Tool builders keep asking us for a wafer robot that bolts to the side of their frame, so let's make one: a SCARA arm on a lift, for 300 mm wafers in ordinary air, with all its electronics inside it. They buy on yearly contracts against a written spec and want wearing parts changed on site. Plan on 300 a year.

Ports stand side by side, and the hand must enter each one square to its face, even where the robot isn't in front of it. I need 540 mm of reach to the wrist axis, 350 mm of lift at 350 mm/s, half a turn in 1 s with the arm drawn in, and no unwinding however often it goes round. Folded, the arm turns inside a 350 mm radius. Payload is 1.8 kg with the hand, repeatability 0.1 mm, and the wrist must survive 150 N leaning on it. The body gets 340 x 340 x 750 mm, 900 mm overall with the arm down, and 45 kg. Air at the wafer: ISO 14644-1 class 4. If power fails, the wafer stays held and nothing sinks. Stop is category 1 of IEC 60204-1, two channels, motor power off within 1 s.

The host has four vertical M8 bolts, 118 mm apart, 146 mm from the robot's axis, on two ledges 245 mm apart in height and up to 2 mm out of level. It gives 48 V, 600 W, and vacuum at -0.8 bar by 4 mm tube. Hands fit a 63.5 mm face with a 16 mm pilot, four 6-32 threads on a 50.8 mm circle and one 4 mm pin, and take vacuum through the middle. Aim for 12,000 euros in parts and labour, with little spent on tooling. We have electronics assembly, a press brake, sheet rolls, lathes, mills, a clean assembly room and a laser; outside we can get moulding, forging, castings, extrusions, printing, grinding, plating and paint.

# The design

**What the brief loads**

Estimated moving masses are 13.0 kg for column and carriage, 7.2 for the upper link, 1.9 for the forearm, 0.4 for the wrist and 1.8 of payload. That is 24.3 kg, or 238 N on the lift. The leaning hand gives 150 N × 0.6 m = 90 N m at the shoulder, about 120 with the arm's own weight. At the elbow it gives 51 N m, about 65 with weight.

**1. The hand gets its own motor**

Two equal links with a 1:2 belt to the wrist would save a motor. At 540 mm of reach they would be 270 mm each and would fit. But such a wrist always points away from the column, so it can't enter a port off to one side squarely. With a driven wrist the links needn't be equal. I take 260 and 340 mm: 600 mm of reach, and a folded radius of 260 + 52 = 312 mm.

**2. The lift stands beside the column**

A screw under the column stacks two strokes: 350 + 350 mm, about 100 for nut and drive, and 124 of arm make 924 mm, over the limit. Inside the column it would meet the rotary motors and the lines. So a 16 × 10 ball screw stands behind the column, between two size 15 rails.

- A 0.64 N m motor gives 2π × 0.64 / 0.01 = 402 N, about 360 after losses, against 238. At 400 mm/s it turns at 2,400 rpm of its 3,000.
- The leaning hand tips the carriage about the screw with 150 × 0.71 = 106 N m. Over blocks 65 mm apart, two to a level, that is 820 N a block, about 1,250 with weights, against 11.4 kN.
- The 1 N m brake sits on the screw, not the motor, so it can still hold the column when the belt breaks. It holds 2π × 1 / 0.01 = 628 N.

**3. No gears at shoulder and elbow**

One arcminute of lost motion in a reducer is 540 × 0.00029 = 0.16 mm at the wrist, already too much. Both axes use frameless 115 mm motors.

- Shoulder: 23 N m peak. With the hand's 1.8 kg centred 200 mm out, the straight arm has about 1.7 kg m² and could gain 13 rad/s².
- Elbow: its motor hangs under the shoulder's. At the joint it would add 1.3 kg at 260 mm and widen a 104 mm link end. Two 55-tooth pulleys and a 15 mm belt carry its turn out. Following the shoulder with the arm straight takes about 1 N m for each rad/s², so its 12 N m set the pace. Drawn in, it takes about 0.3, which allows 40 rad/s²: half a turn at 360 deg/s then takes 0.5 + 6.3 / 40 = 0.7 s. At 12 N m the belt pulls 12 / 0.0438 = 274 N.
- Wrist: a 70 mm motor inside the elbow post drives 25 to 50 teeth, so 0.75 N m becomes 1.5, and 4.2 at peak. A hand of 1.8 kg centred 200 mm out has 0.07 kg m², so it gains 60 rad/s².

A crossed roller bearing carries the shoulder: 2 × 120 / 0.084 = 2.9 kN against 27.7. A four-point bearing carries the elbow: 2 × 65 / 0.058 = 2.2 kN, to which belt and weight add a few hundred N, against 5. The wrist's own bearing sees about 8 N m when the 150 N press on the flange's rim: 2 × 8 / 0.033 = 0.5 kN against 2.9.

**4. Lines that never wind up**

Power, bus and vacuum reach the column by a rolling loop, then pass a slip ring with a rotary union, so the shoulder turns endlessly. A second slip ring at the elbow would cost money and depth. There a cable and a tube twist over 108 mm between two strain reliefs, with 170 degrees of travel each way.

That needs a real stop. A striker under the elbow pulley meets a loose collar at 172 degrees, and the collar squeezes a polyurethane buffer. Unchecked, its 720 deg/s would bring ½ × 0.32 × 12.6² = 25 J with the payload centred on the wrist axis. Centred 200 mm out it would be about 50 J. A steel wrist flange of 0.64 kg would make that 29 and 54 J, so it is aluminium, at 0.22 kg. The controller holds the elbow to 650 deg/s, which leaves 21 J, and to 480 with such long hands, which leaves 22. The buffer is estimated to take 25 J in 17 mm with 3.4 kN at 63 mm radius, so the striker bears 3.4 × 63 / 43.5 = 4.9 kN. Its root sees about 272 MPa, which leaves 6061 no margin; ring and collar are 7075-T6. A motor that still pushes adds 12 × 17 / 63 = 3 J, which leaves the buffer no margin: lower speeds or a bigger buffer must be set before release.

**5. One stiff wall, and light covers**

The rails need two seats in line over 560 mm, with the host's brackets straight behind them. A milled wall would start as 632 × 203 × 60 mm, 21 kg of billet. A ribbed A356 casting 632 mm high does the job with 6 mm walls. Two plates, four posts and 1.21 mm shells close the body.

The column is aluminium tube, about 4.1 kg. In steel it would be 11.9, which could take the robot past 45 kg.

The robot's weight rests on two threaded bushes in the upper bracket, with 3 mm of travel each way. Their feet stand 243 mm above the lower bracket's underside, which leaves 2 mm for shims there. That bracket has slots and is bolted last.

**6. Air goes down, not up**

A bellows would eat stroke and shed particles. Instead, a fan draws air in through a 2 mm gap round the column. The falling column displaces 0.0216 m² × 0.4 m/s = 8.7 l/s; the fan should move about 15.

A 1.21 mm sheet covers the forearm, where about 300 cm² would otherwise lie open close under the wafer. Its 1 mm gap round the wrist flange leaves π × 6.45 × 0.1 = 2 cm².

**7. Stop and power failure**

The safety relay tells the controller at once, which ramps the axes down. After 0.5 s two relays cut motor power and the brake drops. The vacuum valve is normally open, so the hand keeps its wafer. A panel button opens the brake by hand; with the supply dead, it needs 24 V from outside at the stop socket. With the lift belt broken that would drop 24 kg, so the button must open it only in short pulses. That is still missed: their length has to be worked out from the times that the brake takes to open and close.

**How the pieces are made**

Three hundred a year and the cost aim pay for one casting pattern and one extrusion die. The rest comes from stock.

- Spine: sand cast round one core, with draft on pockets and channel; only its seats, ends and holes are machined.
- Posts: one 6063 extrusion, sawn and tapped.
- Links: 6061 milled from 3 and 2 inch plate, with corners of 10 and 6 mm for the cutters.
- Column, housings, hubs, made pulleys, wrist flange: turned 6061; the column keeps its tube's bore. Pulleys and flange are hard anodised.
- Inner shaft, wrist shaft and wrist post: turned 303 stainless.
- Covers, lid, small plates: laser-cut; the shells are rolled.
- Line clamps and bridge: printed PA12, which needs no mould.
- Bought: motors, drives, controller, encoders, bearings, rails, screw, belts, slip ring, valve, fan.

**Assembly and service**

1. Dowels, rails and brackets go on the spine, and the spine on the base.
2. The lift is built aside and slid onto the blocks. The ball nut is tightened with the carriage at the top, where the upper bearing centres it.
3. Electronics, column and its foot follow.
4. The rotary drive is built aside and lowered into the column. Its leads are plugged before the drive plate closes the foot. Posts and top plate follow.
5. Upper link with elbow and the lines through it, belt, idler, lid; then forearm, wrist and top cover; shells last.

The lift belt comes out through a hatch in the base while the brake holds. One brake is too little over a fitter's hands, so a prop comes in the robot's box: a 16 mm aluminium bar, 300 mm long, whose M6 stud screws into the base plate beside the lift bracket (the model has only its thread yet). The carriage is let down onto it first, and also before the drives drop out of the column's foot. If the belt has broken with the carriage lower, it is first lifted there by hand with the brake's button pressed, one more reason for the pulses. For the elbow belt, the hand, top cover, lid, forearm, loose flange and idler come off. The pulley's 82 mm neck passes inside the belt's 83 mm tooth circle, so post and wrist motor stay.

**Check against the brief**

- Reach 600 mm against 540, stroke 400 mm against 350, folded radius 312 mm within 350: met.
- Lift 400 mm/s against 350, half turn 0.7 s against 1 with the arm drawn in: met by calculation, to be timed.
- Endless turning, by a slip ring and no stop; square entry to ports, by a wrist that turns 170 degrees each way; electronics all inside: met.
- Payload 1.8 kg: motors sized for it; to be tested with a real hand.
- 150 N at the wrist: bearings and rails hold by calculation, and the forearm's weakest section, two bare 3 mm walls just short of its deck, sees about 22 MPa (44 N m × 24 mm / 49,000 mm⁴). The whole arm is to be load tested.
- Repeatability: to be tested. The elbow's encoder is on its motor, so belt stretch goes unseen. Should the error exceed 0.1 mm, the joint needs its own encoder.
- Body 301 × 306 × 660 mm within 340 × 340 × 750, 816 mm overall with the arm down against 900: met.
- Mass: estimated at 36 to 40 kg, to be weighed.
- Air class: to be tested. An open forearm would miss it; the cover brings the opening down from 300 cm² to 2.
- Stop at 0.5 s of the 1 s allowed, by two channels; column held with 628 N against 238: met by design, to be tested. The wafer is held while the host's vacuum lasts. Whether that outlasts its power is to be asked of the buyer; if not, a check valve and tank are needed.
- Supply: met with a cap. With a 24 V converter of 85% efficiency, all branches at full load would add up to 552 + 60 / 0.85 = 623 W, 4% over, so the controller caps the motors at 520 W. That makes 520 + 60 / 0.85 = 591 W, and 60 / 80 = 75% would still do. The cap may slow some moves.
- Host bolts 118 mm apart and 146 mm from the axis, levelling by 3 mm against 2, vacuum by a 4 mm push-in union: met.
- Hand face 63.5 mm, pilot 16 mm, four 6-32 threads on 50.8 mm, a 4 mm pin hole, vacuum through the middle: met. On a 12 mm flange it would lie 10 mm below the forearm's rim, where a flat hand doesn't fit. The flange is 28 mm high, so the face stands 6 mm above the rim and 2 mm above the heads of the cover's screws.
- On-site changes: met for belts and column drives. It is missed for the twisting lines: the elbow has to come off, since their lower strain relief lies under its post. That relief must open from below the link, and the tube, now one piece from slip ring to forearm, needs a joint in the upper link, so that new lines can be pulled in behind the old ones; this has to be tried. For the slip ring it isn't shown: its 78 mm flange doesn't pass the foot's 60 mm opening, so its change has to be worked out.
- Cost: not costed; parts and labour have to be priced against the 12,000 euros. Stock material, printed clamps and only two tools serve it.

Weak spots: a blow at the elbow's stop can push its 5 kN bearing sideways with over 4 kN and tilt it too, which together may exceed its rating. That load has to be worked out before release; a longer, softer buffer would lower it. Its buffer is sized for a payload centred on the wrist axis, so long hands must run slower. The twisting lines need a life test. The wrist has no hard stop, only the controller's limit.

Three changes are still open, and the model that follows has none of them. The brake button's pulses, the new strain relief with the tube's joint, and the elbow's lower speeds or bigger buffer all hold up its release.

design.py (build123d, millimetres) builds the pieces and their assembly, and ends with product, the parts list, where each made piece names the folder of its shop programs. Its other words: bodies: what moves as one, the first standing still; joins: how the copies of a body hold; joints: a tree, each at 0 in the pose drawn; stops: copies that meet at the end of a range; couples: gears, screws, belts and cables; cables: drawn only; order: each copy with the way it comes from, and how far; show: about six seconds of the product at work; stands: false if it is held, hung or bolted down; mounted: what a wall, door or bench holds; carries: the load of its use; yearly: how many are made in a year; spec: the ratings, loads, sizes and flows of such a product; drives: what moves each axis; tools: tool points with their payload. Part 1 of 5:

FILE: design.py
"""Side-mounted atmospheric wafer robot: lift, shoulder, elbow and wrist, with the controller in its body."""

from dataclasses import dataclass
from functools import cache
from math import acos, asin, atan2, cos, degrees, hypot, pi, radians, sin, sqrt, tan

from build123d import *


# ---- Axes and pose
UPPER_LENGTH, FORE_LENGTH = 260, 340
SHOULDER_ANGLE, ELBOW_ANGLE = 99, -151
STROKE, LIFT_NOW = 400, 3  # stroke, and height above the lower stop
ELBOW_SWING, WRIST_SWING = 172, 170  # the elbow meets its buffered stop 2 beyond the controller's limit

# ---- Body
BODY_D, BODY_H = 280, 660
BASE_H, RIM_D, RIM_H = 22, 282, 7
DECK_T, BASE_POCKET_D, BASE_POCKET_X, BASE_RIB = 6, 244, 84, 8
BAND_X, BAND_HALF, HATCH_X, HATCH_HALF, HATCH_CORNER, HATCH_T, HATCH_REBATE = -56, 38, (-50, 135), 35, 10, 1.52, 4
TOP_T, TOP_HOLE, TAB_W, TAB_REACH, TOP_EDGE = 6.35, 170, 90, 165, 0.4
FRAME_H = BODY_H - TOP_T - BASE_H
SHELL_T, SHELL_R, SHELL_GAP = 1.21, 137.4, 0.5
SHELL_Z = RIM_H + SHELL_GAP
SHELL_H = BODY_H - TOP_T - SHELL_GAP - SHELL_Z
FRONT_ARC, SIDE_ARC, REAR_ARC = (-124, -47.6), (-188, -118), (47.6, 178)
WINDOW_ARC, WINDOW_TOP = (-114.5, -65.5), 127
TOP_SCREW_R, SPINE_TOP_X, SPINE_TOP_PITCH, SPINE_CORNER_ANGLE = 128, 130, 23, 25
POSTS = [(-60, 1), (-115, -1), (-180, -1), (60, -1)]  # angle, and the side to which the flange points
POST_FLANGE, POST_SCREW_ANGLE, POST_PITCH = (2.2, 9), 5.5, 265
POST_BACK, POST_HALF, POST_CORNER = 6, 5.5, 1.5

# ---- Spine and mounting brackets
SPINE_R, SPINE_HALF, SPINE_X, SPINE_WALL = 139, 101.5, 90, 6
SPINE_FLANGE, SPINE_RIB, SPINE_HUMP, SPINE_DRAFT, SPINE_FILLET, SPINE_CORNER = 22, 5, 37, 2, 3, 4
RIB_HEIGHTS = [122, 209.5, 387, 472]
UPPER_BOSS, LOWER_BOSS = (536, 562), (279, 305)
CHANNEL_HALF, CHANNEL_X, CHANNEL_CORNER = 31, 131, 8
PAD_Y, PAD_X, RAIL_X, RAIL_Y, SPINE_TOOLING_Y = (62, 85), 79, 82, 72, 42
SEAT_X, SEAT_Y, MOUNT_BOLT_Y, MOUNT_DOWEL_Y = 117, 38.5, 53, 68
BRACKET_NECK, BRACKET_INNER = 46, (140.5, 39)
UPPER_BRACKET_X, UPPER_BRACKET_Y, UPPER_BRACKET_T, UPPER_BRACKET_BEVEL = 160, 79, 24, 8
LOWER_BRACKET_X, LOWER_BRACKET_Y, LOWER_BRACKET_T, LOWER_BRACKET_STEP = 157, 74, 26, (137, 13)
MOUNT_X, MOUNT_Y = 146, 59
BUSH_HEAD, BUSH_HEAD_H, BUSH_THREAD, BUSH_PITCH, BUSH_BORE, BUSH_RELIEF, RELIEF_W = 22, 3, 16, 1.5, 9, 13.7, 2.5
BUSH_TRAVEL = 3  # each way from where its head is flush
SLOT_W, SLOT_L, SLOT_SEAT, SLOT_SEAT_H = 9, 13, 14, 2

# ---- Connector panel and electronics
PANEL_T, PANEL_Y, PANEL_W, PANEL_H, PANEL_BEND = 2.28, -125, 112, 154, 2.5
PANEL_FOOT, PANEL_FOOT_W = 44, 88
IO_SOCKETS, NET_SOCKETS = [(25, 84), (25, 68)], [(-18, 70), (-18, 51)]
PENDANT_SOCKET, POWER_SOCKET, VACUUM_INLET, EARTH_STUD = (-25, 87), (22, 53), (-2, 67), (-38, 66)
RELEASE_AT, RELEASE_HOLE, RELEASE_TRAVEL, RELEASE_TAB_X = (-2, 97), 12.2, 1.5, 2.5  # the push button that opens the lift's brake
RELEASE_HEAD, RELEASE_CAP, RELEASE_BARREL, RELEASE_BLOCK, RELEASE_TAB = (14, 1.5), (9, 2.8), (12, 12), (10, 18), (0.5, 2.2, 5)
VENTS, VENT_SIZE = [(-37, 44), (37, 44)], (13, 3)
DSUB_PITCH, DSUB_H, DSUB_FLANGE_H, JACK_THREAD = 2.77, 7.9, 12.5, 2.845  # DIN 41652; jack posts 4-40 UNC
DSUB = {15: (24.7, 39.2, 33.3), 9: (16.4, 30.8, 25)}  # by ways: shell, flange and pitch of the posts
DSUB_CUTOUT = (0.5, 1.75)  # wider, and larger all round: the DIN 41652 cut-out for rear mounting, 28.8 or 20.5 x 11.4, which passes the plug's shell
DSUBS = [(spot, 15) for spot in IO_SOCKETS] + [(PENDANT_SOCKET, 9)]
RJ45_SIZE, INLET_SIZE, INLET_PITCH = (16, 16), (24, 8.6), 7.62
BOARD_T, STANDOFF_H = 1.6, 8
MAIN_BOARD, MAIN_BOARD_Z, MAIN_BOARD_SCREWS, MAIN_SCREWS_Z = (90, 170), 115, (80, 130), 100
MAIN_SOCKETS = {"lift": (-30, 152), "column": (-10, 152), "controller": (16, 159), "network": (16, 146), "safety": (26, 180),
                "brake": (-38, 125), "fan": (-38, 113), "valve": (36, 146), "earth": (6, 40), "release": (-13, 82)}
TRAY_T, TRAY_Y, TRAY_X, TRAY_W, TRAY_H, TRAY_FOOT, TRAY_BEND = 2.28, 106, -20, 110, 180, 38, 2.5
DRIVE_SIZE, DRIVE_SCREWS, DRIVE_PORT = (56, 40, 20), [(-24, 16), (24, -16)], (18, 10)
CONTROLLER_SIZE, CONTROLLER_SCREWS, CONTROLLER_PORT = (100, 72, 20), (90, 62), 30
CONTROLLER_Z, LIFT_DRIVE_Z = 86, 166
FAN_AT, FAN_SIZE, FAN_T, FAN_PITCH, FAN_HUB, FAN_BORE = (-83, -42), 60, 38, 50, 32, 57
GRILLE_R, GRILLE_SPOKE, GRILLE_CORNER = (16.5, 27.5), 4, 4.5
VALVE_AT, VALVE_SIZE, VALVE_PITCH = (-30, -58), (44, 16, 34), 36
SHUNT_AT, SAFETY_AT, SHUNT_PITCH, EARTH_SCREW, LUG_T = (-86, 26), (47, -58), 44, (10, -50), 0.75
LOOP_Z, LOOP_X, LOOP_END_X, LOOP_PITCH, LOOP_LINES = 440, -113, -57, 20, (4, 7, 5)  # vacuum, power and bus
CLAMP_SIZE, FOOT_CLAMP_SIZE, FOOT_CLAMP_SCREW_Y, CLAMP_GRIP = (15, 56, 16), (18, 74, 12), 31, 0.95

# ---- Lift
RAIL_Z, RAIL_LENGTH, RAIL_W, RAIL_PITCH, RAIL_SINK = 85, 560, 15, 60, 5.3
BLOCK_H, BLOCK_W, BLOCK_L, BLOCK_PITCH, BLOCK_ZS = 28, 34, 61.4, 26, (129, 194)
SCREW_X, SCREW_Z, SCREW_LENGTH, SCREW_LEAD = 108, 72, 480, 10
NUT_D, NUT_PCD, NUT_FLANGE, NUT_FLOAT = 28, 38, 10, 0.5  # the nut has so much room all round in the carriage
CARRIAGE_Z, CARRIAGE_H, CARRIAGE_X, CARRIAGE_HALF = 98, 127, (20, 78), 50
WING_T, WING_HALF, NOSE_X, NOSE_HALF, NOSE_H, NOSE_CORNER = 12, 92, 128, 27, 30, 7
CARRIAGE_POCKET, CARRIAGE_POCKET_Z, CARRIAGE_WEB = (76, 92), 60, 8
WING_X = RAIL_X - BLOCK_H
LIFT_TEETH, LIFT_BELT_TEETH, LIFT_BELT_Z = 20, 70, 34.5
LIFT_MOTOR_X, LIFT_MOTOR_Z, LIFT_MOTOR_PCD, LIFT_MOTOR_SIZE = SCREW_X - 125, 62, 70, (60, 86)
MOTOR_PLATE_X, MOTOR_PLATE_W, MOTOR_PLATE_T, MOTOR_CLAMP, MOTOR_SLIDE = (-47, 38), 76, 6.35, (27, 28.5), (8, 2)  # it slides so far toward the screw, and away from it
LIFT_BRACKET_X, LIFT_BRACKET_HALF, LIFT_BRACKET_WAIST, LIFT_BRACKET_STEP = -52, 35, 78, 45
LIFT_BRACKET_TOP, TUNNEL_HALF, TUNNEL_TOP, CAP_SIZE, CAP_PITCH, CAP_T = 75, 22, 56, 38, 29, 3.04
BUMPER_D, BUMPER_H, BUMPER_Y, LOW_BUMPER_X, HIGH_BUMPER_X = 12, 20, 19, 60, 93
TOP_BLOCK_Z = CARRIAGE_Z + NOSE_H + STROKE - LIFT_NOW + BUMPER_H
TOP_BLOCK_H, EAR_X, EAR_T, EAR_HALF, EAR_SCREW_Y = 20, 92, 6, 45, 40
BRAKE_SIZE, BRAKE_PCD, BRAKE_STUB, BRAKE_LANE = (42, 24), 35, (8, 15), (86.5, -52)
NUT_ROOM, NUT_ROOM_H, FLAT_DEPTH = 35, 7, 0.5

# ---- Column and rotary drive
COLUMN_D, COLUMN_TOP = 166, 678
HOME_MARK_ANGLE, HOME_MARK_Z, HOME_MARK = -140, 669, (14, 2.5, 0.5)
# Inside the column
COLUMN_BORE, COLUMN_SEAT, COLUMN_PCD = 152.4, 153.4, 159.5  # from tube 6 3/4 x 3/8 inch
HEAD_FLANGE_T, HEAD_SPIGOT_H, HEAD_LIP, HEAD_LIP_TOP = 4, 8, (142, 151), 685  # the shoulder housing's flange on the column, and its lip under the upper link
PILOT, LARGE_PILOT = 0.04, 0.12  # how far a spigot lies under its bore, to 100 across and above
NIP, DOWEL_GRIP = 0.3, 0.02  # how far a clamped bearing ring stands above its seat; how far a dowel's tight hole is reamed under
DOWEL_PLAY, DOWEL_SLOT = 0.03, 1  # two dowels side by side slide in holes reamed so far over; two far apart in a hole, and a slot that is so much longer
FOOT_Z, FOOT_D, FOOT_RIM, FOOT_H = CARRIAGE_Z + CARRIAGE_H, 170, 9, 12
FOOT_SCREWS, FOOT_DOWELS, FOOT_DRIVE_AT, FOOT_NOTCH = [(30, 40), (58, 20)], (44, 30), (-14, 25), (30, 52)
FOOT_OPENING, FOOT_CORNER, DRIVE_PLATE, DRIVE_PLATE_T, DRIVE_PLATE_SCREWS = (60, 94), 6, (66, 114), 3.04, (40, 104)
COLUMN_Z = FOOT_Z + FOOT_RIM
GLUE, ROTOR_GLUE = 0.05, 0.03
SHOULDER_MOTOR = dict(od=115, stack=50, ends=6.5, gap_d=87, bore=72, rim=2.8, slots=24, poles=28)
ELBOW_MOTOR = dict(SHOULDER_MOTOR, stack=25)
WRIST_MOTOR = dict(od=70, stack=10, ends=5, gap_d=51, bore=40, rim=2, slots=18, poles=20)
SHOULDER_STACK_TOP, ELBOW_STACK_TOP, WRIST_STACK_TOP, MAGNET_OVER = 642, 554, 718, 2
SHOULDER_BEARING, SHOULDER_BEARING_Z = (70, 100, 13), 655
SHAFT_BEARING, SHAFT_BEARING_ZS = (30, 42, 7), (562, 684)
SHOULDER_HOUSING_Z, HOUSING_FLANGE, HOUSING_WAIST, HOUSING_PCD, HOUSING_NECK_Z = 570, 150, 124, 141, 656
SHOULDER_TOP = SHOULDER_BEARING_Z + SHOULDER_BEARING[2]
SHOULDER_LIP, SHOULDER_CLAMP_D, SHOULDER_CLAMP_T, SHOULDER_CLAMP_PCD = 91, 124, 4.76, 112
WINDING_ROOM, NOTCH_W, NOTCH_H, LEAD_ANGLE, READER_ANGLE = 111.5, 12, 16, 180, 120
HOUSING_FLANGE_T, HOUSING_NOTCH_R, ELBOW_NOTCH_R = 10, 48, 66.1
ELBOW_HOUSING_Z, ELBOW_HOUSING_D, END_PLATE_Z, END_PLATE_PCD, END_PLATE_HOLE = 505, 132, 498, 123.5, 48
OUTER_SHAFT_Z, OUTER_SHAFT_BORE, OUTER_SHAFT_HOLLOW, COLLAR_D, HUB_PCD = 573, 44, 52, 78, 57
HUB_Z, HUB_FLANGE, HUB_PILOT, LINK_PCD = 665, 102, 72, 88
ENCODER, ENCODER_SHOULDER, READER = (60, 81, 8), 66, (14, 30, 10)
READER_GAP, READER_SCREWS, READER_DOWELS = 0.8, (8, 10), (4, 6.6)  # the gap may stray by 0.2; screws and dowels lie so far out from the ring, and to each side
ROTOR_HUB_Z, RING_BOSS, RING_LIP = 510, 36.5, 38.5
INNER_SHAFT_Z, INNER_SHAFT_TOP, INNER_SHAFT_BORE, INNER_SHAFT_COLLAR, INNER_SHAFT_PLAY = 505, 724, 22.225, 37.5, 0.02  # from tube 1 1/2 x 5/16 inch
KEY, KEY_DEPTH, KEY_ZS, LUG_H = (4, 20), 2.5, (536, 703), 4  # DIN 6885 A 4 x 4 x 20
LOCKNUT_H, LOCKNUT_PITCH, SLIP_RING_PCD = 7, 1.5, 68  # locknut KM6
SPACER, WAVE_SPRING, WAVE_H = (30.1, 34.9), (36.5, 41.5, 0.4), 2  # from tube 1 3/8 x 0.095 inch; the spring's bore, outside and strip, and its fitted height
SHOULDER_TUBE, SHOULDER_TUBE_Z, SHOULDER_TUBE_TOP = (16.56, 19.05), 498.5, 734  # from tube 3/4 x 0.049 inch

# ---- Upper link
UPPER_Z, UPPER_TOP, SHOULDER_R, ELBOW_R, LID_T, LID_HOLE = 686, 760, 92, 52, 3.04, 84
LID_SCREW, LID_END = (193, 52), 275
# Inside the upper link
UPPER_WALL, UPPER_FLOOR, UPPER_CORNER, LID_BOSS = 3.5, 5, 10, 4.5
LID_POST, RIB_W, RIB_Y = (62, 0), 12, (-37, 18)
LINE_SLOTS, LINE_SLOT_H = {"supply": (9, 5), "vacuum": (-8, 4), "bus": (-16, 5)}, 4.8  # where each line crosses the rib, and its width
BRIDGE_Z, BRIDGE_T, BRIDGE_Y, BRIDGE_WALL, BRIDGE_EAR_T, BRIDGE_LEDGE_Y, BRIDGE_SCREW_YS = 750.8, 1.2, (-23, 15.5), (2.5, 5.5), 3, -21, (-25, -32)
BRIDGE_SOCKET, BRIDGE_FUNNEL = (25, 8), 46
ELBOW_PAD_X, ELBOW_PAD_TOP, ELBOW_CHANNEL, ELBOW_WELL, WELL_X, WELL_Z = 217, 705, 40, 70, 165, 694
WRIST_DRIVE_AT, UPPER_IDLER_X = (130, -4), 110
M8_SOCKET, M8_PLUG, M8_THREAD = (11, 1.5), (10, 26), (8, 6)  # IEC 61076-2-104: across, and how far each stands out
BELT_PITCH, BELT_W, ELBOW_BELT_W, BELT_BACK, BELT_LAND = 5, 9, 15, 1, 0.48  # S5M
BELT_TOOTH = [(0.65, 1.9), (1.42, 1.25), (1.66, 0.5), (1.7, 0)]
GROOVE_W, GROOVE_DEPTH, GROOVE_TIP, PULLEY_FACE = 3.25, 2.05, 0.45, 11  # zero-backlash grooves: the tooth bears on both flanks
PULLEY_HUB_H, PULLEY_RIM_T, LIFT_PULLEY, SPINDLE_PULLEY = 8, 1.5, (23, 36), (36, 44)  # bought pulleys: across the hub and the flanges
CLAMP_HUB_H, HUB_SLIT, HUB_SCREW, SPINDLE_RECESS = 10, 1, (13, 6), (26, 4)  # the spindle pulley's hub, the seat of its screw, and the room for its circlip
ELBOW_TEETH, ELBOW_BELT_TEETH, ELBOW_BELT_Z, ELBOW_FACE, PULLEY_FLANGE, ELBOW_FLANGE = 55, 160, 735, 17, 92, 95
LOOSE_FLANGE_T, LOOSE_FLANGE_PLAY, FLANGE_TAB, FLANGE_TAB_ANGLE = 1.52, 0.25, 7, 75
DRIVE_PULLEY_FLOOR, DRIVE_PULLEY_RECESS, DRIVE_PULLEY_HUB = 716, 60, 46
ELBOW_POST_Z, ELBOW_POST_D, ELBOW_POST_PCD, ELBOW_POST_NECK = 702, 88, 79, 33
ELBOW_BEARING, ELBOW_BEARING_Z, ELBOW_RING_BOSS, ELBOW_RING_LIP = (50, 66, 8), 734, 54, 61.5
ELBOW_NECK, ELBOW_PILOT, ELBOW_PCD, OUTER_CLAMP_T, INNER_CLAMP_PCD, CLAMP_T = 82, 65, 74, 3.5, 42, 3.04  # the neck is smaller than the circle of the belt's teeth
SPINDLE_BEARING, SPINDLE_BEARING_ZS, SPINDLE_BOSS = (17, 26, 5), (725, 758), 19.8
STOP_NECK, STOP_SEAT_Z, STOP_COLLAR_Z, STOP_COLLAR_PLAY = 78, 721, 706, 0.1
STRIKER_H, STRIKER_PLAY, STRIKER_DOWEL_ANGLE, DOG_R = 5, 0.5, 15, 56
VANE_R, VANE_W, VANE_CORNER, ABUTMENT_X, ABUTMENT_CORNER = 77, 14, 3.5, (178, 226), 3
BUFFER, BUFFER_STUD, BUFFER_R, BUFFER_SQUEEZE = (25, 40), (6, 6), 63, 0.3
WRIST_SHAFT_Z, WRIST_SHAFT_TOP, WRIST_SHAFT_BORE = 703, 796, 14
SPINDLE_CLIP_T, SPINDLE_CLIP_GROOVE = 1, (16.2, 1.1)  # DIN 471, 17 x 1
SPINDLE_WAVE, SPINDLE_WAVE_H, SPINDLE_WAVE_SEAT_T, SPINDLE_SINK = (20.3, 25, 0.3), 1.6, 2, 0.1  # pushed down against its spring, the shaft sinks so far
MOTOR_ENCODER, AXIAL_GAP, MOTOR_READER, MOTOR_READER_Y, MOTOR_READER_SCREWS = (20, 39, 2), 0.5, (20, 20), -21, (6, -24)  # an axial ring's gap may stray by 0.3
ELBOW_TUBE, ELBOW_TUBE_TOP, ELBOW_TUBE_FOOT, ELBOW_TUBE_GRIP, ELBOW_TUBE_WINDOW = (10.2, 12.7), 796.5, (12, 6.5), 0.04, 8.5  # from tube 1/2 x 0.049 inch
ELBOW_LINE_D, ELBOW_LINE_Y, STRAIN_RELIEF, RELIEF_SCREW_Y, WELL_RELIEF_X = 4, 2.3, (9, 26, 3.3), 8.5, -17.5  # the forearm's cable and tube lie side by side
TERMINAL_ANGLE = 156  # the wrist motor's terminal stands beside them
UPPER_IDLER, UPPER_DISC, IDLER_BOSS, IDLER_THROW, IDLER_SHIM = (20, 42, 16), 46, 34, 5, (28, 2)

# ---- Forearm and wrist
FORE_Z, FORE_TOP, WRIST_R, FORE_WALL, FORE_DECK, FORE_CORNER = 763, 810, 46, 3, 4, 6
FORE_STEP, FORE_STEP_H = 306, 5
DECK_X, WINDOW_X, WINDOW_W, WINDOW_CORNER = (123, 290), (154, 261), 67, 8
COVER_BOSSES, COVER_BOSS_R, COVER_T, COVER_GAP = [(-33.5, 33.5), (34, 46.5)], 3.5, 1.21, 1
SWITCH_SCREWS, SENSOR_SCREW = [(133, -18), (145, -18)], (272, -18)
FORE_IDLER_X, FORE_IDLER, FORE_DISC, IDLER_DISC_T = 72, (20, 37, 13), 40, 2.5
STRAP_X, STRAP_SIZE, STRAP_T, STRAP_SCREW_Y, PILLAR_H = 16, (18, 90), 3.04, 41, 30
ARM_BOARD, ARM_BOARD_ANGLE, ARM_BOARD_R, ARM_BOARD_SCREW = (42, 20), 120, 32, (16.5, 5.5)
ARM_SOCKETS = {"encoder": 14, "arm": 0, "sensors": -13.5}
CLIP_XS, CLIP_BASE, CLIP_REACH, CLIP_BORE = (64, 98), (12, 12, 1.5), 4, 3.2
FORE_BELT_Z, WRIST_TEETH, SPINDLE_TEETH, FORE_BELT_TEETH = 786, 50, 25, 176
# Under the forearm and inside the wrist
ELBOW_FLOOR, ELBOW_HOLE, WRIST_FLOOR_Z = 6, 47, 772
BELLY_X, BELLY_LAP, BELLY_T, BELLY_SKIRT, BELLY_SCREWS = (104, 296), 9, 1.52, 1.5, [(100, 30), (300, 28)]
SENSOR_X, SENSOR_Y, SENSOR_GUIDE, SWITCH_X, SWITCH_Y, SWITCH_H = (264, 307), (-22, 4), 1, (128, 150), (-42, -12), 10  # the switch hangs beside the belt
WRIST_BEARING, WRIST_BEARING_Z, WRIST_LIP = (25, 41, 8), 780, 36.5
WRIST_POST_Z, WRIST_POST_FOOT, WRIST_POST_PCD, WRIST_POST_RELIEF = 771, 44, 34, 23.5
AIR_WAY, PORT_Z, PORT_FLAT, SEAL_Z, SEAL_BORE, SEAL_PLAY, SEAL_GROOVE, O_RING = 4, 774.8, 19, 795.7, 10, 0.1, (7.6, 2), (7.5, 1.5)
WRIST_PULLEY_Z, WRIST_PULLEY_FLANGE, BRIM, WRIST_ENCODER = 778.5, 83, (8.2, 9.5), (63.5, 80, 2)
TOOL_FACE, TOOL_PCD, TOOL_T, FLANGE_GRIP = 63.5, 50.8, 28, 12  # the face stands clear of the top cover's screws; the flange's own screws clamp its lowest 12
TOOL_RECESS, TOOL_PILOT, TOOL_PILOT_H, TOOL_PIN, TOOL_PIN_ANGLE = 5, 16, 3, (4, 7), 22.5
TOOL_Z = WRIST_BEARING_Z + WRIST_BEARING[2]

# ---- Standard screws: pitch, tap drill and clearance drill; heads as diameter, height and key
THREAD = {2.5: (0.45, 2.05, 2.9), 2.845: (0.635, 2.3, 3.2), 3: (0.5, 2.5, 3.4), 3.505: (0.794, 2.7, 3.8), 4: (0.7, 3.3, 4.5), 5: (0.8, 4.2, 5.5),
          6: (1, 5, 6.6), 8: (1.25, 6.8, 9), 12: (1.5, 10.5, 12.5), 16: (1.5, 14.5, 17)}
CAP_HEAD = {2.5: (4.5, 2.5, 2), 3: (5.5, 3, 2.5), 4: (7, 4, 3), 5: (8.5, 5, 4), 6: (10, 6, 5), 8: (13, 8, 6)}
BUTTON_HEAD = {3: (5.7, 1.65, 2), 4: (7.6, 2.2, 2.5), 5: (9.5, 2.75, 3), 6: (10.5, 3.3, 4)}
FLAT_KEY, COUNTERBORE, DRILL_POINT, LEAD_IN = {3: 2, 4: 2.5, 5: 3}, {3: 6.5, 4: 8, 5: 9.5, 6: 11, 8: 14}, 118, 0.5

UP, DOWN, EAST, WEST, NORTH, SOUTH = (0, 0, 1), (0, 0, -1), (1, 0, 0), (-1, 0, 0), (0, 1, 0), (0, -1, 0)
LOW = (Align.CENTER, Align.CENTER, Align.MIN)


# ==== Shared features

def polar(r, angle, x=0, y=0):
    return x + r * cos(radians(angle)), y + r * sin(radians(angle))


def circle_of(count, pcd, start=0, x=0, y=0):
    return [polar(pcd / 2, start + 360 * k / count, x, y) for k in range(count)]


def both(*spots):
    """Each spot and its mirror image across the x axis."""
    return [(x, side * y) for x, y in spots for side in (1, -1)]


def corners(w, h, x=0, y=0):
    return [(x + a * w / 2, y + b * h / 2) for a, b in ((1, 1), (-1, 1), (-1, -1), (1, -1))]


def top(spots, z):
    return [((x, y, z), DOWN) for x, y in spots]


def under(spots, z):
    return [((x, y, z), UP) for x, y in spots]


def side(spots, x, way):
    return [((x, y, z), way) for y, z in spots]


def radial(r, angles, heights):
    return [((*polar(r, a), z), (*polar(-1, a), 0)) for a in angles for z in heights]


@dataclass(frozen=True)
class Holes:
    """Like holes: where each enters and which way, the drill and its depth, and what follows it."""
    name: str
    at: list
    d: float
    depth: float
    through: bool = True
    tap: float = 0
    thread: float = 0
    ream: bool = False
    sink: float = 0
    bore: tuple = (0, 0)
    seat: bool = False


def clearance(name, size, at, depth, sink=False, head=0):
    return Holes(name, at, THREAD[size][2], depth, sink=2.24 * size * sink, bore=(COUNTERBORE[size], head) if head else (0, 0))


def tapped(name, size, at, depth, through=False):
    pitch, core, _ = THREAD[size]
    return Holes(name, at, core, depth + (0 if through else 3 * pitch), through, size, depth)


def reamed(name, d, at, depth, through=False):
    return Holes(name, at, d, depth, through, ream=True)


def bored(name, d, at, depth, through=False):
    """A flat-bottomed H7 seat with a lead-in."""
    return Holes(name, at, d, depth, through, sink=d + 2 * LEAD_IN, seat=True)


def chamfered(profile):
    """The corners (diameter, z) of a turned outline; a third number breaks that corner."""
    out = []
    for before, here, after in zip([profile[-1], *profile], profile, [*profile[1:], profile[0]]):
        for d, z, *_ in (before, after) if len(here) > 2 else (here,):
            share = here[2] / hypot((d - here[0]) / 2, z - here[1]) if len(here) > 2 else 0
            out.append((here[0] + (d - here[0]) * share, here[1] + (z - here[1]) * share))
    return out


def half_section(profile):
    with BuildSketch(Plane.XZ) as section:
        with BuildLine():
            Polyline(*[(d / 2, z) for d, z in chamfered(profile)], close=True)
        make_face()
    return section.sketch


def mouths(holes):
    return [Plane(at, z_dir=-Vector(way)).location for at, way in holes.at]


def drill(*sets):
    """Cuts each set of holes into the part that is being built."""
    for h in sets:
        d, depth = (h.tap if h.tap and h.through else h.d), h.depth + 0.4 * h.through
        point = 0 if h.through or h.seat else h.d / 2 / tan(radians(DRILL_POINT / 2))
        mouth = [(d, 0.4)]
        if h.tap and not h.through:
            mouth = [(h.tap, 0.4), (h.tap, -h.thread), (d, -h.thread)]
        if h.sink:
            mouth = [(h.sink, 0.4), (h.sink, 0), (d, (d - h.sink) / 2)]
        if h.bore[0]:
            mouth = [(h.bore[0], 0.4), (h.bore[0], -h.bore[1]), (d, -h.bore[1])]
        outline = Wire.make_polygon([(r / 2, 0, z) for r, z in [(0, 0.4), *mouth, (d, -depth), (0, -depth - point)]])
        with Locations(*mouths(h)):
            add(Solid.revolve(Face(outline), 360, Axis.Z), mode=Mode.SUBTRACT)


def sharp(sketch):
    """The corners of a sketch at which its outline turns."""
    out = []
    for v in sketch.vertices():
        ways = [e.tangent_at(k) for e in sketch.edges() for k in (0, 1) if (e.position_at(k) - Vector(v)).length < 1e-4]
        if len(ways) == 2 and abs(ways[0].dot(ways[1])) < 0.999:
            out.append(v)
    return out


def link_outline(r1, r2, length):
    """Two round ends and their common tangents."""
    s = (r1 - r2) / length
    c = sqrt(1 - s * s)
    with BuildSketch() as outline:
        with BuildLine():
            ThreePointArc((r1 * s, r1 * c), (-r1, 0), (r1 * s, -r1 * c))
            Line((r1 * s, -r1 * c), (length + r2 * s, -r2 * c))
            ThreePointArc((length + r2 * s, -r2 * c), (length + r2, 0), (length + r2 * s, r2 * c))
            Line((length + r2 * s, r2 * c), (r1 * s, r1 * c))
        make_face()
    return outline.sketch


def sector(r0, r1, arc):
    with BuildSketch() as strip:
        with BuildLine():
            for r in (r0, r1):
                ThreePointArc(polar(r, arc[0]), polar(r, sum(arc) / 2), polar(r, arc[1]))
            for a in arc:
                Line(polar(r0, a), polar(r1, a))
        make_face()
    return strip.sketch


def span(x0, x1, width, mode=Mode.ADD):
    """A rectangle from x0 to x1 about the x axis, in the sketch that is being built."""
    with Locations(((x0 + x1) / 2, 0)):
        Rectangle(x1 - x0, width, mode=mode)


def cut(sketch, z0, z1):
    extrude(Pos(0, 0, z0) * sketch, z1 - z0, dir=UP, mode=Mode.SUBTRACT)


def raised(sketch, z0, z1):
    extrude(Pos(0, 0, z0) * sketch, z1 - z0, dir=UP)


def disc(d, x=0, y=0):
    with BuildSketch() as round_:
        with Locations((x, y)):
            Circle(d / 2)
    return round_.sketch


def rounded(width, height, r, x=0, y=0):
    with BuildSketch() as oblong:
        with Locations((x, y)):
            RectangleRounded(width, height, r)
    return oblong.sketch


def slot(length, width, x=0, y=0, angle=0):
    with BuildSketch() as oblong:
        with Locations((x, y)):
            SlotOverall(length, width, rotation=angle)
    return oblong.sketch


def dowel_slot(holes):
    """The second hole of a pair of dowels, drawn out toward the first: the first locates, and this one only sets the angle."""
    (first, _), (at, way) = holes.at
    with BuildSketch(Plane(at, x_dir=Vector(first) - Vector(at), z_dir=way)) as oblong:
        SlotOverall(holes.d + DOWEL_SLOT, holes.d + DOWEL_PLAY)
    return oblong.sketch


# ==== Toothed belts, S5M

def pitch_r(teeth):
    return teeth * BELT_PITCH / (2 * pi)


def tip_d(teeth):
    return round(2 * (pitch_r(teeth) - BELT_LAND), 2)


def groove_flank(teeth):
    """One side of the groove on +x: the centre of its round bottom, where that meets the tip radius, the tip radius's centre, and where it meets the rim."""
    rim, g = tip_d(teeth) / 2, GROOVE_W / 2
    c = rim - GROOVE_DEPTH + g
    angle = degrees(acos((c ** 2 + (rim - GROOVE_TIP) ** 2 - (g + GROOVE_TIP) ** 2) / (2 * c * (rim - GROOVE_TIP))))
    x, y = polar(rim - GROOVE_TIP, angle)
    return (c, 0), polar(g, degrees(atan2(y, x - c)), c), (x, y), polar(rim, angle)


def groove(teeth):
    (c, _), (x0, y0), _, (x1, y1) = groove_flank(teeth)
    with BuildSketch() as gap:
        with BuildLine():
            ThreePointArc((x0, y0), (c - GROOVE_W / 2, 0), (x0, -y0))
            RadiusArc((x0, y0), (x1, y1), -GROOVE_TIP)
            RadiusArc((x0, -y0), (x1, -y1), GROOVE_TIP)
            Polyline((x1, y1), (x1 + 1, y1), (x1 + 1, -y1), (x1, -y1))
        make_face()
    return gap.sketch


def cut_teeth(teeth, z0, z1):
    one = groove(teeth)
    with BuildSketch() as gaps:
        with PolarLocations(0, teeth):
            add(one)
    cut(gaps.sketch, z0, z1)


def wraps(wheels):
    """For a belt that runs anticlockwise round wheels (x, y, pitch radius; negative on its back): each wheel, the heading in, the length of the arc round it, and the run after it."""
    runs = []
    for (x0, y0, r0), (x1, y1, r1) in zip(wheels, [*wheels[1:], wheels[0]]):
        length = sqrt((x1 - x0) ** 2 + (y1 - y0) ** 2 - (r1 - r0) ** 2)
        runs.append((atan2(y1 - y0, x1 - x0) - atan2(r1 - r0, length), length))
    return [(wheel, before[0], ((run[0] - before[0]) * (1 if wheel[2] > 0 else -1)) % (2 * pi) * abs(wheel[2]), run[1])
            for wheel, before, run in zip(wheels, [runs[-1], *runs], runs)]


def belt_length(wheels):
    return sum(arc + run for _, _, arc, run in wraps(wheels))


def belt_point(path, s, out):
    """The point s along the pitch line and out from it."""
    s %= sum(arc + run for _, _, arc, run in path)
    for (x, y, r), heading, arc, run in path:
        if s <= arc + run + 1e-9:
            a, on = heading + min(s, arc) / r, max(s - arc, 0)
            return x + (r + out) * sin(a) + on * cos(a), y - (r + out) * cos(a) + on * sin(a)
        s -= arc + run


def taut(wheels_at, slack, tight, teeth):
    """The idler's place, between slack and tight, at which a belt of so many teeth fits."""
    for _ in range(40):
        middle = (slack + tight) / 2
        slack, tight = (middle, tight) if belt_length(wheels_at(middle)) < teeth * BELT_PITCH else (slack, middle)
    return slack


def first_tooth(wheels, angle):
    """Where along the belt the tooth lies that is in the first wheel's groove at that angle."""
    (_, _, r), heading, _, _ = wraps(wheels)[0]
    return (radians(angle) + pi / 2 - heading) * r


def meshing(wheels, angle, k):
    """The angle of wheel k at which its grooves take the belt's teeth."""
    path = wraps(wheels)
    ahead = (first_tooth(wheels, angle) - sum(arc + run for _, _, arc, run in path[:k])) % BELT_PITCH
    return degrees(path[k][1] - pi / 2 + ahead / wheels[k][2]) % (360 / round(2 * pi * wheels[k][2] / BELT_PITCH))


def belt(wheels, teeth, angle, width=BELT_W):
    path, first = wraps(wheels), first_tooth(wheels, angle)
    flank = [(-u, h) for u, h in BELT_TOOTH[::-1]] + BELT_TOOTH
    inside = [belt_point(path, first + k * BELT_PITCH + u, -BELT_LAND - h) for k in range(teeth) for u, h in flank]
    with BuildPart() as part:
        with BuildLine() as back:
            s = 0
            for _, _, arc, run in path:
                ThreePointArc(*[belt_point(path, s + arc * k / 2, BELT_BACK) for k in range(3)])
                Line(belt_point(path, s + arc, BELT_BACK), belt_point(path, s + arc + run, BELT_BACK))
                s += arc + run
        extrude(Face(back.wire(), [Wire.make_polygon([(x, y, 0) for x, y in inside])]), width, dir=UP)
    return part.part


def elbow_wheels(y):
    return [(UPPER_LENGTH, 0, pitch_r(ELBOW_TEETH)), (UPPER_IDLER_X, y, -UPPER_IDLER[1] / 2 - BELT_BACK), (0, 0, pitch_r(ELBOW_TEETH))]


def fore_wheels(y):
    return [(FORE_LENGTH, 0, pitch_r(WRIST_TEETH)), (0, 0, pitch_r(SPINDLE_TEETH)), (FORE_IDLER_X, y, -FORE_IDLER[1] / 2 - BELT_BACK)]


LIFT_WHEELS = [(SCREW_X, 0, pitch_r(LIFT_TEETH)), (LIFT_MOTOR_X, 0, pitch_r(LIFT_TEETH))]
UPPER_IDLER_Y, FORE_IDLER_Y = taut(elbow_wheels, 60, 25, ELBOW_BELT_TEETH), taut(fore_wheels, -35, 0, FORE_BELT_TEETH)  # both idlers run on the belt's back
UPPER_IDLER_POST, FORE_IDLER_POST = (UPPER_IDLER_X + IDLER_THROW, round(UPPER_IDLER_Y, 2)), (FORE_IDLER_X + IDLER_THROW, round(FORE_IDLER_Y, 2))


# ==== Body

POST_SPOTS = [polar(TOP_SCREW_R, a) for a, _ in POSTS]
SPINE_FLANGE_SPOTS = both((119, 54))
SPINE_FOOT_SPOTS, SPINE_DOWEL_SPOTS = both((100, 84)), both((104, 68))
SPINE_TOP_SPOTS = [(SPINE_TOP_X, k * SPINE_TOP_PITCH) for k in (-1, 0, 1)]
SPINE_CORNER_SPOTS = both(polar(TOP_SCREW_R, SPINE_CORNER_ANGLE))
LIFT_BRACKET_SPOTS = both((LIFT_MOTOR_X, 28.5), (66, 28.5))
PANEL_FOOT_SPOTS, TRAY_FOOT_SPOTS = [(-30, -88), (30, -88)], [(TRAY_X - 40, 76), (TRAY_X + 40, 76)]
FAN_SPOTS, VALVE_SPOTS = corners(FAN_PITCH, FAN_PITCH, *FAN_AT)[1::2], [(VALVE_AT[0] + k * VALVE_PITCH / 2, VALVE_AT[1]) for k in (-1, 1)]
SHUNT_SCREWS, HATCH_SPOTS = [(k * SHUNT_PITCH / 2, 0) for k in (-1, 1)], both((-35, 29), (115, 29))
BASE_SPIGOT = 2 * SHELL_R - 0.2

BASE_SPINE_HOLES = clearance("spine screws", 6, under(SPINE_FLANGE_SPOTS + SPINE_FOOT_SPOTS, 0), BASE_H, head=7)
BASE_DOWEL_HOLES = reamed("spine dowels", 6, top(SPINE_DOWEL_SPOTS, BASE_H), 11)
BASE_POST_HOLES = clearance("post screws", 4, under(POST_SPOTS, 0), BASE_H, head=6)
BASE_LIFT_HOLES = clearance("lift bracket screws", 5, under(LIFT_BRACKET_SPOTS, HATCH_REBATE), BASE_H - HATCH_REBATE, head=8)
BASE_HATCH_HOLES = tapped("belt cover screws", 3, under(HATCH_SPOTS, HATCH_REBATE), 6)
BASE_SHUNT_HOLES = clearance("shunt regulator and safety relay screws", 3, under([(a + x, b + y) for a, b in (SHUNT_AT, SAFETY_AT) for x, y in SHUNT_SCREWS], BASE_H - DECK_T), DECK_T)
BASE_VALVE_HOLES = clearance("valve screws", 3, under(VALVE_SPOTS, BASE_H - DECK_T), DECK_T)
BASE_SHEET_HOLES = tapped("panel, tray and earth screws", 4, top([*PANEL_FOOT_SPOTS, *TRAY_FOOT_SPOTS, EARTH_SCREW], BASE_H), DECK_T, True)
BASE_FAN_HOLES = tapped("fan screws", 4, top(FAN_SPOTS, BASE_H), DECK_T, True)
BASE_PROP_HOLE = tapped("prop that holds the carriage in service", 6, top([(48, 49)], BASE_H), DECK_T, True)


def fan_grille():
    """Four curved slots under the fan's blades, too narrow for a finger."""
    with BuildSketch() as slots:
        with Locations(FAN_AT):
            Circle(GRILLE_R[1])
            Circle(GRILLE_R[0], mode=Mode.SUBTRACT)
            for angle in (45, -45):
                Rectangle(FAN_SIZE, GRILLE_SPOKE, rotation=angle, mode=Mode.SUBTRACT)
        fillet(sharp(slots.sketch_local), GRILLE_CORNER)
    return slots.sketch


def base_pockets():
    with BuildSketch() as pockets:
        Circle(BASE_POCKET_D / 2)
        span(-BODY_D, BASE_POCKET_X, BODY_D, Mode.INTERSECT)
        Rectangle(BODY_D, BASE_RIB, mode=Mode.SUBTRACT)
        Rectangle(BASE_RIB, BODY_D, mode=Mode.SUBTRACT)
        span(BAND_X, BODY_D, 2 * BAND_HALF, Mode.SUBTRACT)
        fillet(sharp(pockets.sketch_local), 11)
    return pockets.sketch


def hatch_outline(play=0):
    return rounded(HATCH_X[1] - HATCH_X[0] - 2 * play, 2 * (HATCH_HALF - play), HATCH_CORNER - play, sum(HATCH_X) / 2)


def belt_hatch():
    """The opening through which the lift belt is changed."""
    return slot(SCREW_X - LIFT_MOTOR_X + 2 * TUNNEL_HALF, 2 * TUNNEL_HALF, (SCREW_X + LIFT_MOTOR_X) / 2)


def make_base_plate():
    with BuildPart() as part:
        Cylinder(RIM_D / 2, RIM_H, align=LOW)
        Cylinder(BASE_SPIGOT / 2, BASE_H, align=LOW)
        cut(base_pockets(), 0, BASE_H - DECK_T)
        cut(hatch_outline(), 0, HATCH_REBATE)
        cut(belt_hatch(), 0, BASE_H)
        cut(fan_grille(), 0, BASE_H)
        drill(BASE_SPINE_HOLES, BASE_DOWEL_HOLES, BASE_POST_HOLES, BASE_LIFT_HOLES, BASE_HATCH_HOLES, BASE_SHUNT_HOLES, BASE_VALVE_HOLES, BASE_SHEET_HOLES, BASE_FAN_HOLES, BASE_PROP_HOLE)
        extrude(dowel_slot(BASE_DOWEL_HOLES), BASE_DOWEL_HOLES.depth, mode=Mode.SUBTRACT)
    return part.part


HATCH_HOLES = clearance("screws", 3, under(HATCH_SPOTS, 0), HATCH_T)


def make_belt_cover():
    with BuildPart() as part:
        raised(hatch_outline(0.4), 0, HATCH_T)
        drill(HATCH_HOLES)
    return part.part


TOP_SPINE_HOLES = clearance("spine screws", 6, top(SPINE_TOP_SPOTS, TOP_T), TOP_T)
TOP_SMALL_HOLES = clearance("post and corner screws", 4, top(POST_SPOTS + SPINE_CORNER_SPOTS, TOP_T), TOP_T)


def top_plate_outline():
    with BuildSketch() as outline:
        Circle(BODY_D / 2)
        Rectangle(TAB_W, TAB_REACH, align=(Align.CENTER, Align.MAX))
        fillet(sharp(outline.sketch_local), 7)
        Circle(TOP_HOLE / 2, mode=Mode.SUBTRACT)
    return outline.sketch


def make_top_plate():
    with BuildPart() as part:
        raised(top_plate_outline(), 0, TOP_T)
        chamfer(part.edges().group_by(Axis.Z)[-1], TOP_EDGE)
        drill(TOP_SPINE_HOLES, TOP_SMALL_HOLES)
    return part.part


# The spine stands on z = 0 of its own, with the robot's axis at x = y = 0.
RAIL_HOLE_ZS = [RAIL_Z + 10 + k * RAIL_PITCH for k in range(10)]
UPPER_BOLT_Z, LOWER_BOLT_Z = UPPER_BOSS[1] - UPPER_BRACKET_T / 2, LOWER_BOSS[1] - LOWER_BRACKET_T / 2
SPINE_RAIL_HOLES = tapped("rail screws", 4, side([(y, z - BASE_H) for y in (-RAIL_Y, RAIL_Y) for z in RAIL_HOLE_ZS], RAIL_X, EAST), 8)
SPINE_BOLT_HOLES = clearance("bracket bolts", 8, side([(s * MOUNT_BOLT_Y, z - BASE_H) for z in (UPPER_BOLT_Z, LOWER_BOLT_Z) for s in (1, -1)], SPINE_X, EAST), SEAT_X - SPINE_X, head=9)
SPINE_EAR_HOLES = tapped("top block screws", 4, side([(s * EAR_SCREW_Y, TOP_BLOCK_Z + TOP_BLOCK_H / 2 - BASE_H) for s in (1, -1)], EAR_X, EAST), 12)
SPINE_SEAT_DOWELS = reamed("bracket dowels", 5 - DOWEL_GRIP, side([(s * (MOUNT_DOWEL_Y - 3), z - BASE_H) for z in (UPPER_BOLT_Z, LOWER_BOLT_Z) for s in (1, -1)], SEAT_X, WEST), 8)
SPINE_FOOT_HOLES = tapped("base screws", 6, under(SPINE_FOOT_SPOTS, 0), 13)
SPINE_FLANGE_HOLES = tapped("base screws, through the flange", 6, under(SPINE_FLANGE_SPOTS, 0), SPINE_FLANGE + 0.5, True)
SPINE_FOOT_DOWELS = reamed("base dowels", 6 - DOWEL_GRIP, under(SPINE_DOWEL_SPOTS, 0), 11)
SPINE_TOP_HOLES = tapped("top plate screws", 6, top(SPINE_TOP_SPOTS, FRAME_H), 12)
SPINE_CORNER_HOLES = tapped("corner screws", 4, top(SPINE_CORNER_SPOTS, FRAME_H), 11)
SPINE_TOOLING_HOLES = Holes("hold-down holes", side([(s * SPINE_TOOLING_Y, SPINE_FLANGE / 2) for s in (1, -1)], SPINE_X, EAST), THREAD[6][2], SPINE_R - SPINE_X)
INNER_FACE = Plane((0, 0, 0), x_dir=NORTH, z_dir=EAST)


def spine_bays():
    """Floor and ceiling of each bay between two ribs."""
    ribs = sorted([(BASE_H, BASE_H + SPINE_FLANGE), *[(z - SPINE_RIB / 2, z + SPINE_RIB / 2) for z in RIB_HEIGHTS], LOWER_BOSS, UPPER_BOSS, (BASE_H + FRAME_H - SPINE_FLANGE, BODY_H)])
    return [(a[1] - BASE_H, b[0] - BASE_H) for a, b in zip(ribs, ribs[1:])]


@cache
def bay_pockets(height):
    """The four pockets of a bay, one on each side of each of its two diagonal ribs."""
    start, end, out = (SPINE_HUMP, 3), (SPINE_HALF, height - 14), SPINE_HALF + 14
    slope = (end[1] - start[1]) / (end[0] - start[0])
    shift = SPINE_RIB / 2 * hypot(1, slope)
    rib = lambda y, s: (y, start[1] + slope * (y - start[0]) + s * shift)
    on_rib = lambda z, s: (start[0] + (z - start[1] - s * shift) / slope, z)
    floor, pockets = INNER_FACE.offset(SPINE_X + SPINE_WALL), []
    for outline in ([rib(SPINE_HUMP, 1), on_rib(height, 1), (SPINE_HUMP, height)], [on_rib(0, -1), (out, 0), rib(out, -1)]):
        with BuildPart() as pocket:
            with BuildSketch(floor):
                Polygon(*outline, align=None)
            extrude(amount=SPINE_R - SPINE_X - SPINE_WALL)
            draft(pocket.faces().filter_by(Axis.X, reverse=True), floor, -SPINE_DRAFT / 2)
            fillet(pocket.edges() - pocket.edges().group_by(Axis.X)[-1], SPINE_CORNER)
        pockets += [pocket.part, pocket.part.mirror(Plane.XZ)]
    return pockets


def spine_channel():
    """The room of the ball screw, open at the foot."""
    with BuildPart() as channel:
        with BuildSketch(INNER_FACE.offset(SPINE_X)):
            with Locations((0, FRAME_H - SPINE_FLANGE)):
                RectangleRounded(2 * CHANNEL_HALF, FRAME_H + 20, 12, align=(Align.CENTER, Align.MAX))
        extrude(amount=CHANNEL_X - SPINE_X, taper=SPINE_DRAFT)
        fillet(channel.edges().group_by(Axis.X)[-1], CHANNEL_CORNER)
    return channel.part


def spine_casting(stock=0):
    """The spine as it is cast round the channel's core, with stock on its ends and its rail pads."""
    with BuildPart() as part:
        with BuildSketch(Plane.XY.offset(-stock)) as section:
            Circle(SPINE_R)
            span(SPINE_X, SPINE_R + 1, 2 * SPINE_HALF, Mode.INTERSECT)
            lean = (SPINE_X - PAD_X + stock) * tan(radians(SPINE_DRAFT))
            for s in (1, -1):
                Polygon(*[(SPINE_X, s * PAD_Y[1]), (PAD_X - stock, s * (PAD_Y[1] - lean)), (PAD_X - stock, s * (PAD_Y[0] + lean)), (SPINE_X, s * PAD_Y[0])][::s], align=None)
            fillet([v for v in section.vertices() if abs(v.X - SPINE_X) < 0.01 and abs(v.Y) < SPINE_HALF - 1], SPINE_FILLET)
        extrude(amount=FRAME_H + 2 * stock)
        add([Pos(0, 0, low) * pocket for low, high in spine_bays() for pocket in bay_pockets(round(high - low, 2))], mode=Mode.SUBTRACT)
    return part.part


def rail_seat(s):
    """The y range that is milled down for a rail; the shoulder on the -y side is the datum."""
    return sorted((s * (PAD_Y[0] - 4), s * (RAIL_Y + RAIL_W / 2 + 0.5 * (s > 0))))


def ear_seat():
    with BuildSketch(INNER_FACE.offset(SPINE_X - 1)) as seat:
        with Locations((0, TOP_BLOCK_Z + TOP_BLOCK_H / 2 - BASE_H)):
            RectangleRounded(2 * EAR_HALF + 10, TOP_BLOCK_H + 6, 6)
    return seat.sketch


def bracket_seats():
    with BuildSketch(INNER_FACE.offset(SEAT_X)) as seats_:
        for low, high in (UPPER_BOSS, LOWER_BOSS):
            with Locations(*[(s * (SEAT_Y + 25), (low + high) / 2 - BASE_H) for s in (1, -1)]):
                RectangleRounded(50, high - low + 4, 6)
    return seats_.sketch


def by_bays(spine):
    """The same solid, with its round back parted into shorter faces along the middle of each cross rib."""
    ribs = Compound([Edge.make_circle(SPINE_R, Plane.XY.offset(z - BASE_H)) for z in RIB_HEIGHTS])
    return Part(spine.split(ribs, Keep.ALL))

def make_spine():
    casting, channel = spine_casting(), spine_channel()
    with BuildPart() as part:
        add(casting)
        add(channel, mode=Mode.SUBTRACT)
        for s in (1, -1):
            y0, y1 = rail_seat(s)
            with Locations((RAIL_X, (y0 + y1) / 2, 0)):
                Box(10, y1 - y0, FRAME_H, align=(Align.MAX, Align.CENTER, Align.MIN), mode=Mode.SUBTRACT)
        extrude(bracket_seats(), SPINE_R - SEAT_X, mode=Mode.SUBTRACT)
        extrude(ear_seat(), EAR_X - SPINE_X + 1, mode=Mode.SUBTRACT)
        drill(SPINE_RAIL_HOLES, SPINE_BOLT_HOLES, SPINE_EAR_HOLES, SPINE_SEAT_DOWELS, SPINE_FOOT_HOLES, SPINE_FOOT_DOWELS, SPINE_TOOLING_HOLES)
        drill(SPINE_FLANGE_HOLES, SPINE_TOP_HOLES, SPINE_CORNER_HOLES)
    return by_bays(part.part)


# A post has its end screws on its own axis, and its middle at z = 0.
SEAM_ZS = [BASE_H + FRAME_H / 2 + k * POST_PITCH for k in (-1, 0, 1)]
POST_END_HOLES = tapped("end screws", 4, top([(0, 0)], FRAME_H / 2) + under([(0, 0)], -FRAME_H / 2), 11)
POST_SEAM_HOLES = tapped("shell screws", 3, [((*polar(SHELL_R, POST_SCREW_ANGLE, -TOP_SCREW_R), k * POST_PITCH), (*polar(-1, POST_SCREW_ANGLE), 0)) for k in (-1, 0, 1)], 6.5, True)
POST_CLAMP_HOLE = tapped("loop clamp screw", 4, side([(0, BASE_H + FRAME_H / 2 - LOOP_Z)], -POST_BACK, EAST), 14, True)


def post_section():
    flange = [polar(SHELL_R, a, -TOP_SCREW_R) for a in (POST_FLANGE[0], sum(POST_FLANGE) / 2, POST_FLANGE[1])]
    with BuildSketch() as section:
        with BuildLine():
            ThreePointArc(*flange)
            Polyline(flange[2], (2.5, 20.5), (3, 8), (-POST_BACK, POST_HALF), (-POST_BACK, -POST_HALF), (3.5, -POST_HALF), flange[0])
        make_face()
        fillet(section.vertices(), POST_CORNER)
    return section.sketch


def make_post():
    with BuildPart() as part:
        raised(post_section(), -FRAME_H / 2, FRAME_H / 2)
        drill(POST_END_HOLES, POST_SEAM_HOLES, POST_CLAMP_HOLE)
    return part.part


SEAM_ANGLES = [a + s * POST_SCREW_ANGLE for a, s in POSTS]
SHELLS = {"front": (SHELL_R, FRONT_ARC, [SEAM_ANGLES[0], SEAM_ANGLES[1]]),
          "side": (SHELL_R + SHELL_T, SIDE_ARC, [SEAM_ANGLES[1], SEAM_ANGLES[2]]),
          "rear": (SHELL_R, REAR_ARC, [SEAM_ANGLES[3], SEAM_ANGLES[2] + 360])}


def shell_holes(which):
    r, _, angles = SHELLS[which]
    return clearance("seam screws", 3, radial(r + SHELL_T, angles, [z - SHELL_Z for z in SEAM_ZS]), SHELL_T)


def shell(which):
    r, arc, _ = SHELLS[which]
    with BuildPart() as part:
        raised(sector(r, r + SHELL_T, arc), 0, SHELL_H)
        drill(shell_holes(which))
        if which == "front":
            cut(sector(r - 1, r + 3, WINDOW_ARC), BASE_H - SHELL_Z, WINDOW_TOP - SHELL_Z)
    return part.part


def make_front_panel():
    return shell("front")


def make_side_shell():
    return shell("side")


def make_rear_shell():
    return shell("rear")


def bent_angle(width, height, foot, t, r, foot_w):
    """A sheet whose outer face is y = 0, standing on a foot that points to +y."""
    with BuildPart() as part:
        with BuildSketch(Plane.YZ) as section:
            Polygon((0, 0), (foot, 0), (foot, t), (t, t), (t, height), (0, height), align=None)
            fillet([v for v in section.vertices() if abs(v.X) + abs(v.Y) < 0.01], r + t)
            fillet([v for v in section.vertices() if abs(v.X - t) + abs(v.Y - t) < 0.01], r)
        extrude(amount=width / 2, both=True)
        if foot_w < width:  # the wall stops above the bend where there is no foot
            with Locations(((width + foot_w) / 4, 0, 0), (-(width + foot_w) / 4, 0, 0)):
                Box((width - foot_w) / 2, 2 * foot, r + 3 * t, align=LOW, mode=Mode.SUBTRACT)
    return part.part


def dsub_outline(width, more=0):
    """The D of a D-sub shell, DIN 41652."""
    with BuildSketch() as d:
        Trapezoid(width + 1 + 2 * more, DSUB_H + 2 * more, 80, rotation=180)
        fillet(d.vertices(), 2 + more)
    return d.sketch


BOARD_SCREW_SPOTS = corners(*MAIN_BOARD_SCREWS, 0, MAIN_SCREWS_Z)
JACK_SPOTS = [(x + s * DSUB[ways][2] / 2, z) for (x, z), ways in DSUBS for s in (-1, 1)]


def panel_cutouts():
    """Across and up, from the floor."""
    wide, narrow = (dsub_outline(DSUB[ways][0] + DSUB_CUTOUT[0], DSUB_CUTOUT[1]) for ways in (15, 9))
    with BuildSketch() as holes:
        with Locations(*IO_SOCKETS):
            add(wide)
        with Locations(PENDANT_SOCKET):
            add(narrow)
        for spot, ways in DSUBS:  # the holes of the jack posts open into the cut-out
            with Locations(spot):
                SlotOverall(DSUB[ways][2] + THREAD[JACK_THREAD][2], THREAD[JACK_THREAD][2])
        with Locations(*NET_SOCKETS):
            Rectangle(RJ45_SIZE[0] + 0.6, RJ45_SIZE[1] + 0.6)
        with Locations(POWER_SOCKET):
            Rectangle(INLET_SIZE[0] + 0.6, INLET_SIZE[1] + 0.6)
        with Locations(*VENTS):
            SlotOverall(*VENT_SIZE)
        with Locations(VACUUM_INLET):
            Circle(4.1)
        with Locations(RELEASE_AT):
            Circle(RELEASE_HOLE / 2)
        with Locations(EARTH_STUD):
            Circle(2)
        with Locations(*BOARD_SCREW_SPOTS):
            Circle(2.1)
    return holes.sketch


PANEL_FOOT_HOLES = clearance("foot screws", 4, top([(x, y - PANEL_Y) for x, y in PANEL_FOOT_SPOTS], PANEL_T), PANEL_T)


def make_connector_panel():
    sheet = bent_angle(PANEL_W, PANEL_H, PANEL_FOOT, PANEL_T, PANEL_BEND, PANEL_FOOT_W)
    with BuildPart() as part:
        add(sheet)
        extrude(Pos(0, 0, -BASE_H) * Plane.XZ.location * panel_cutouts(), PANEL_T, dir=NORTH, mode=Mode.SUBTRACT)
        drill(PANEL_FOOT_HOLES)
    return part.part


TRAY_UNIT_SPOTS = corners(*CONTROLLER_SCREWS, 0, CONTROLLER_Z - BASE_H) + [(-x, y + LIFT_DRIVE_Z - BASE_H) for x, y in DRIVE_SCREWS]
TRAY_UNIT_HOLES = clearance("controller and drive screws", 3, [((x, 0, z), NORTH) for x, z in TRAY_UNIT_SPOTS], TRAY_T)
TRAY_FOOT_HOLES = clearance("foot screws", 4, top([(TRAY_X - x, TRAY_Y - y) for x, y in TRAY_FOOT_SPOTS], TRAY_T), TRAY_T)


def make_electronics_tray():
    sheet = bent_angle(TRAY_W, TRAY_H, TRAY_FOOT, TRAY_T, TRAY_BEND, TRAY_W)
    with BuildPart() as part:
        add(sheet)
        drill(TRAY_UNIT_HOLES, TRAY_FOOT_HOLES)
    return part.part


def bare_board(size, holes):
    with BuildPart() as part:
        with BuildSketch():
            RectangleRounded(*size, 2)
            for x, y, d in holes:
                with Locations((x, y)):
                    Circle(d / 2, mode=Mode.SUBTRACT)
        extrude(amount=BOARD_T)
    return part.part


def on_main_board(x, z):
    """A place on the panel in the interface board's own coordinates; its parts face inward."""
    return -x, z - MAIN_BOARD_Z


MAIN_BOARD_HOLES = [(*on_main_board(*spot), 3.2) for spot in BOARD_SCREW_SPOTS] + [(*on_main_board(*spot), 14) for spot in (VACUUM_INLET, RELEASE_AT)]
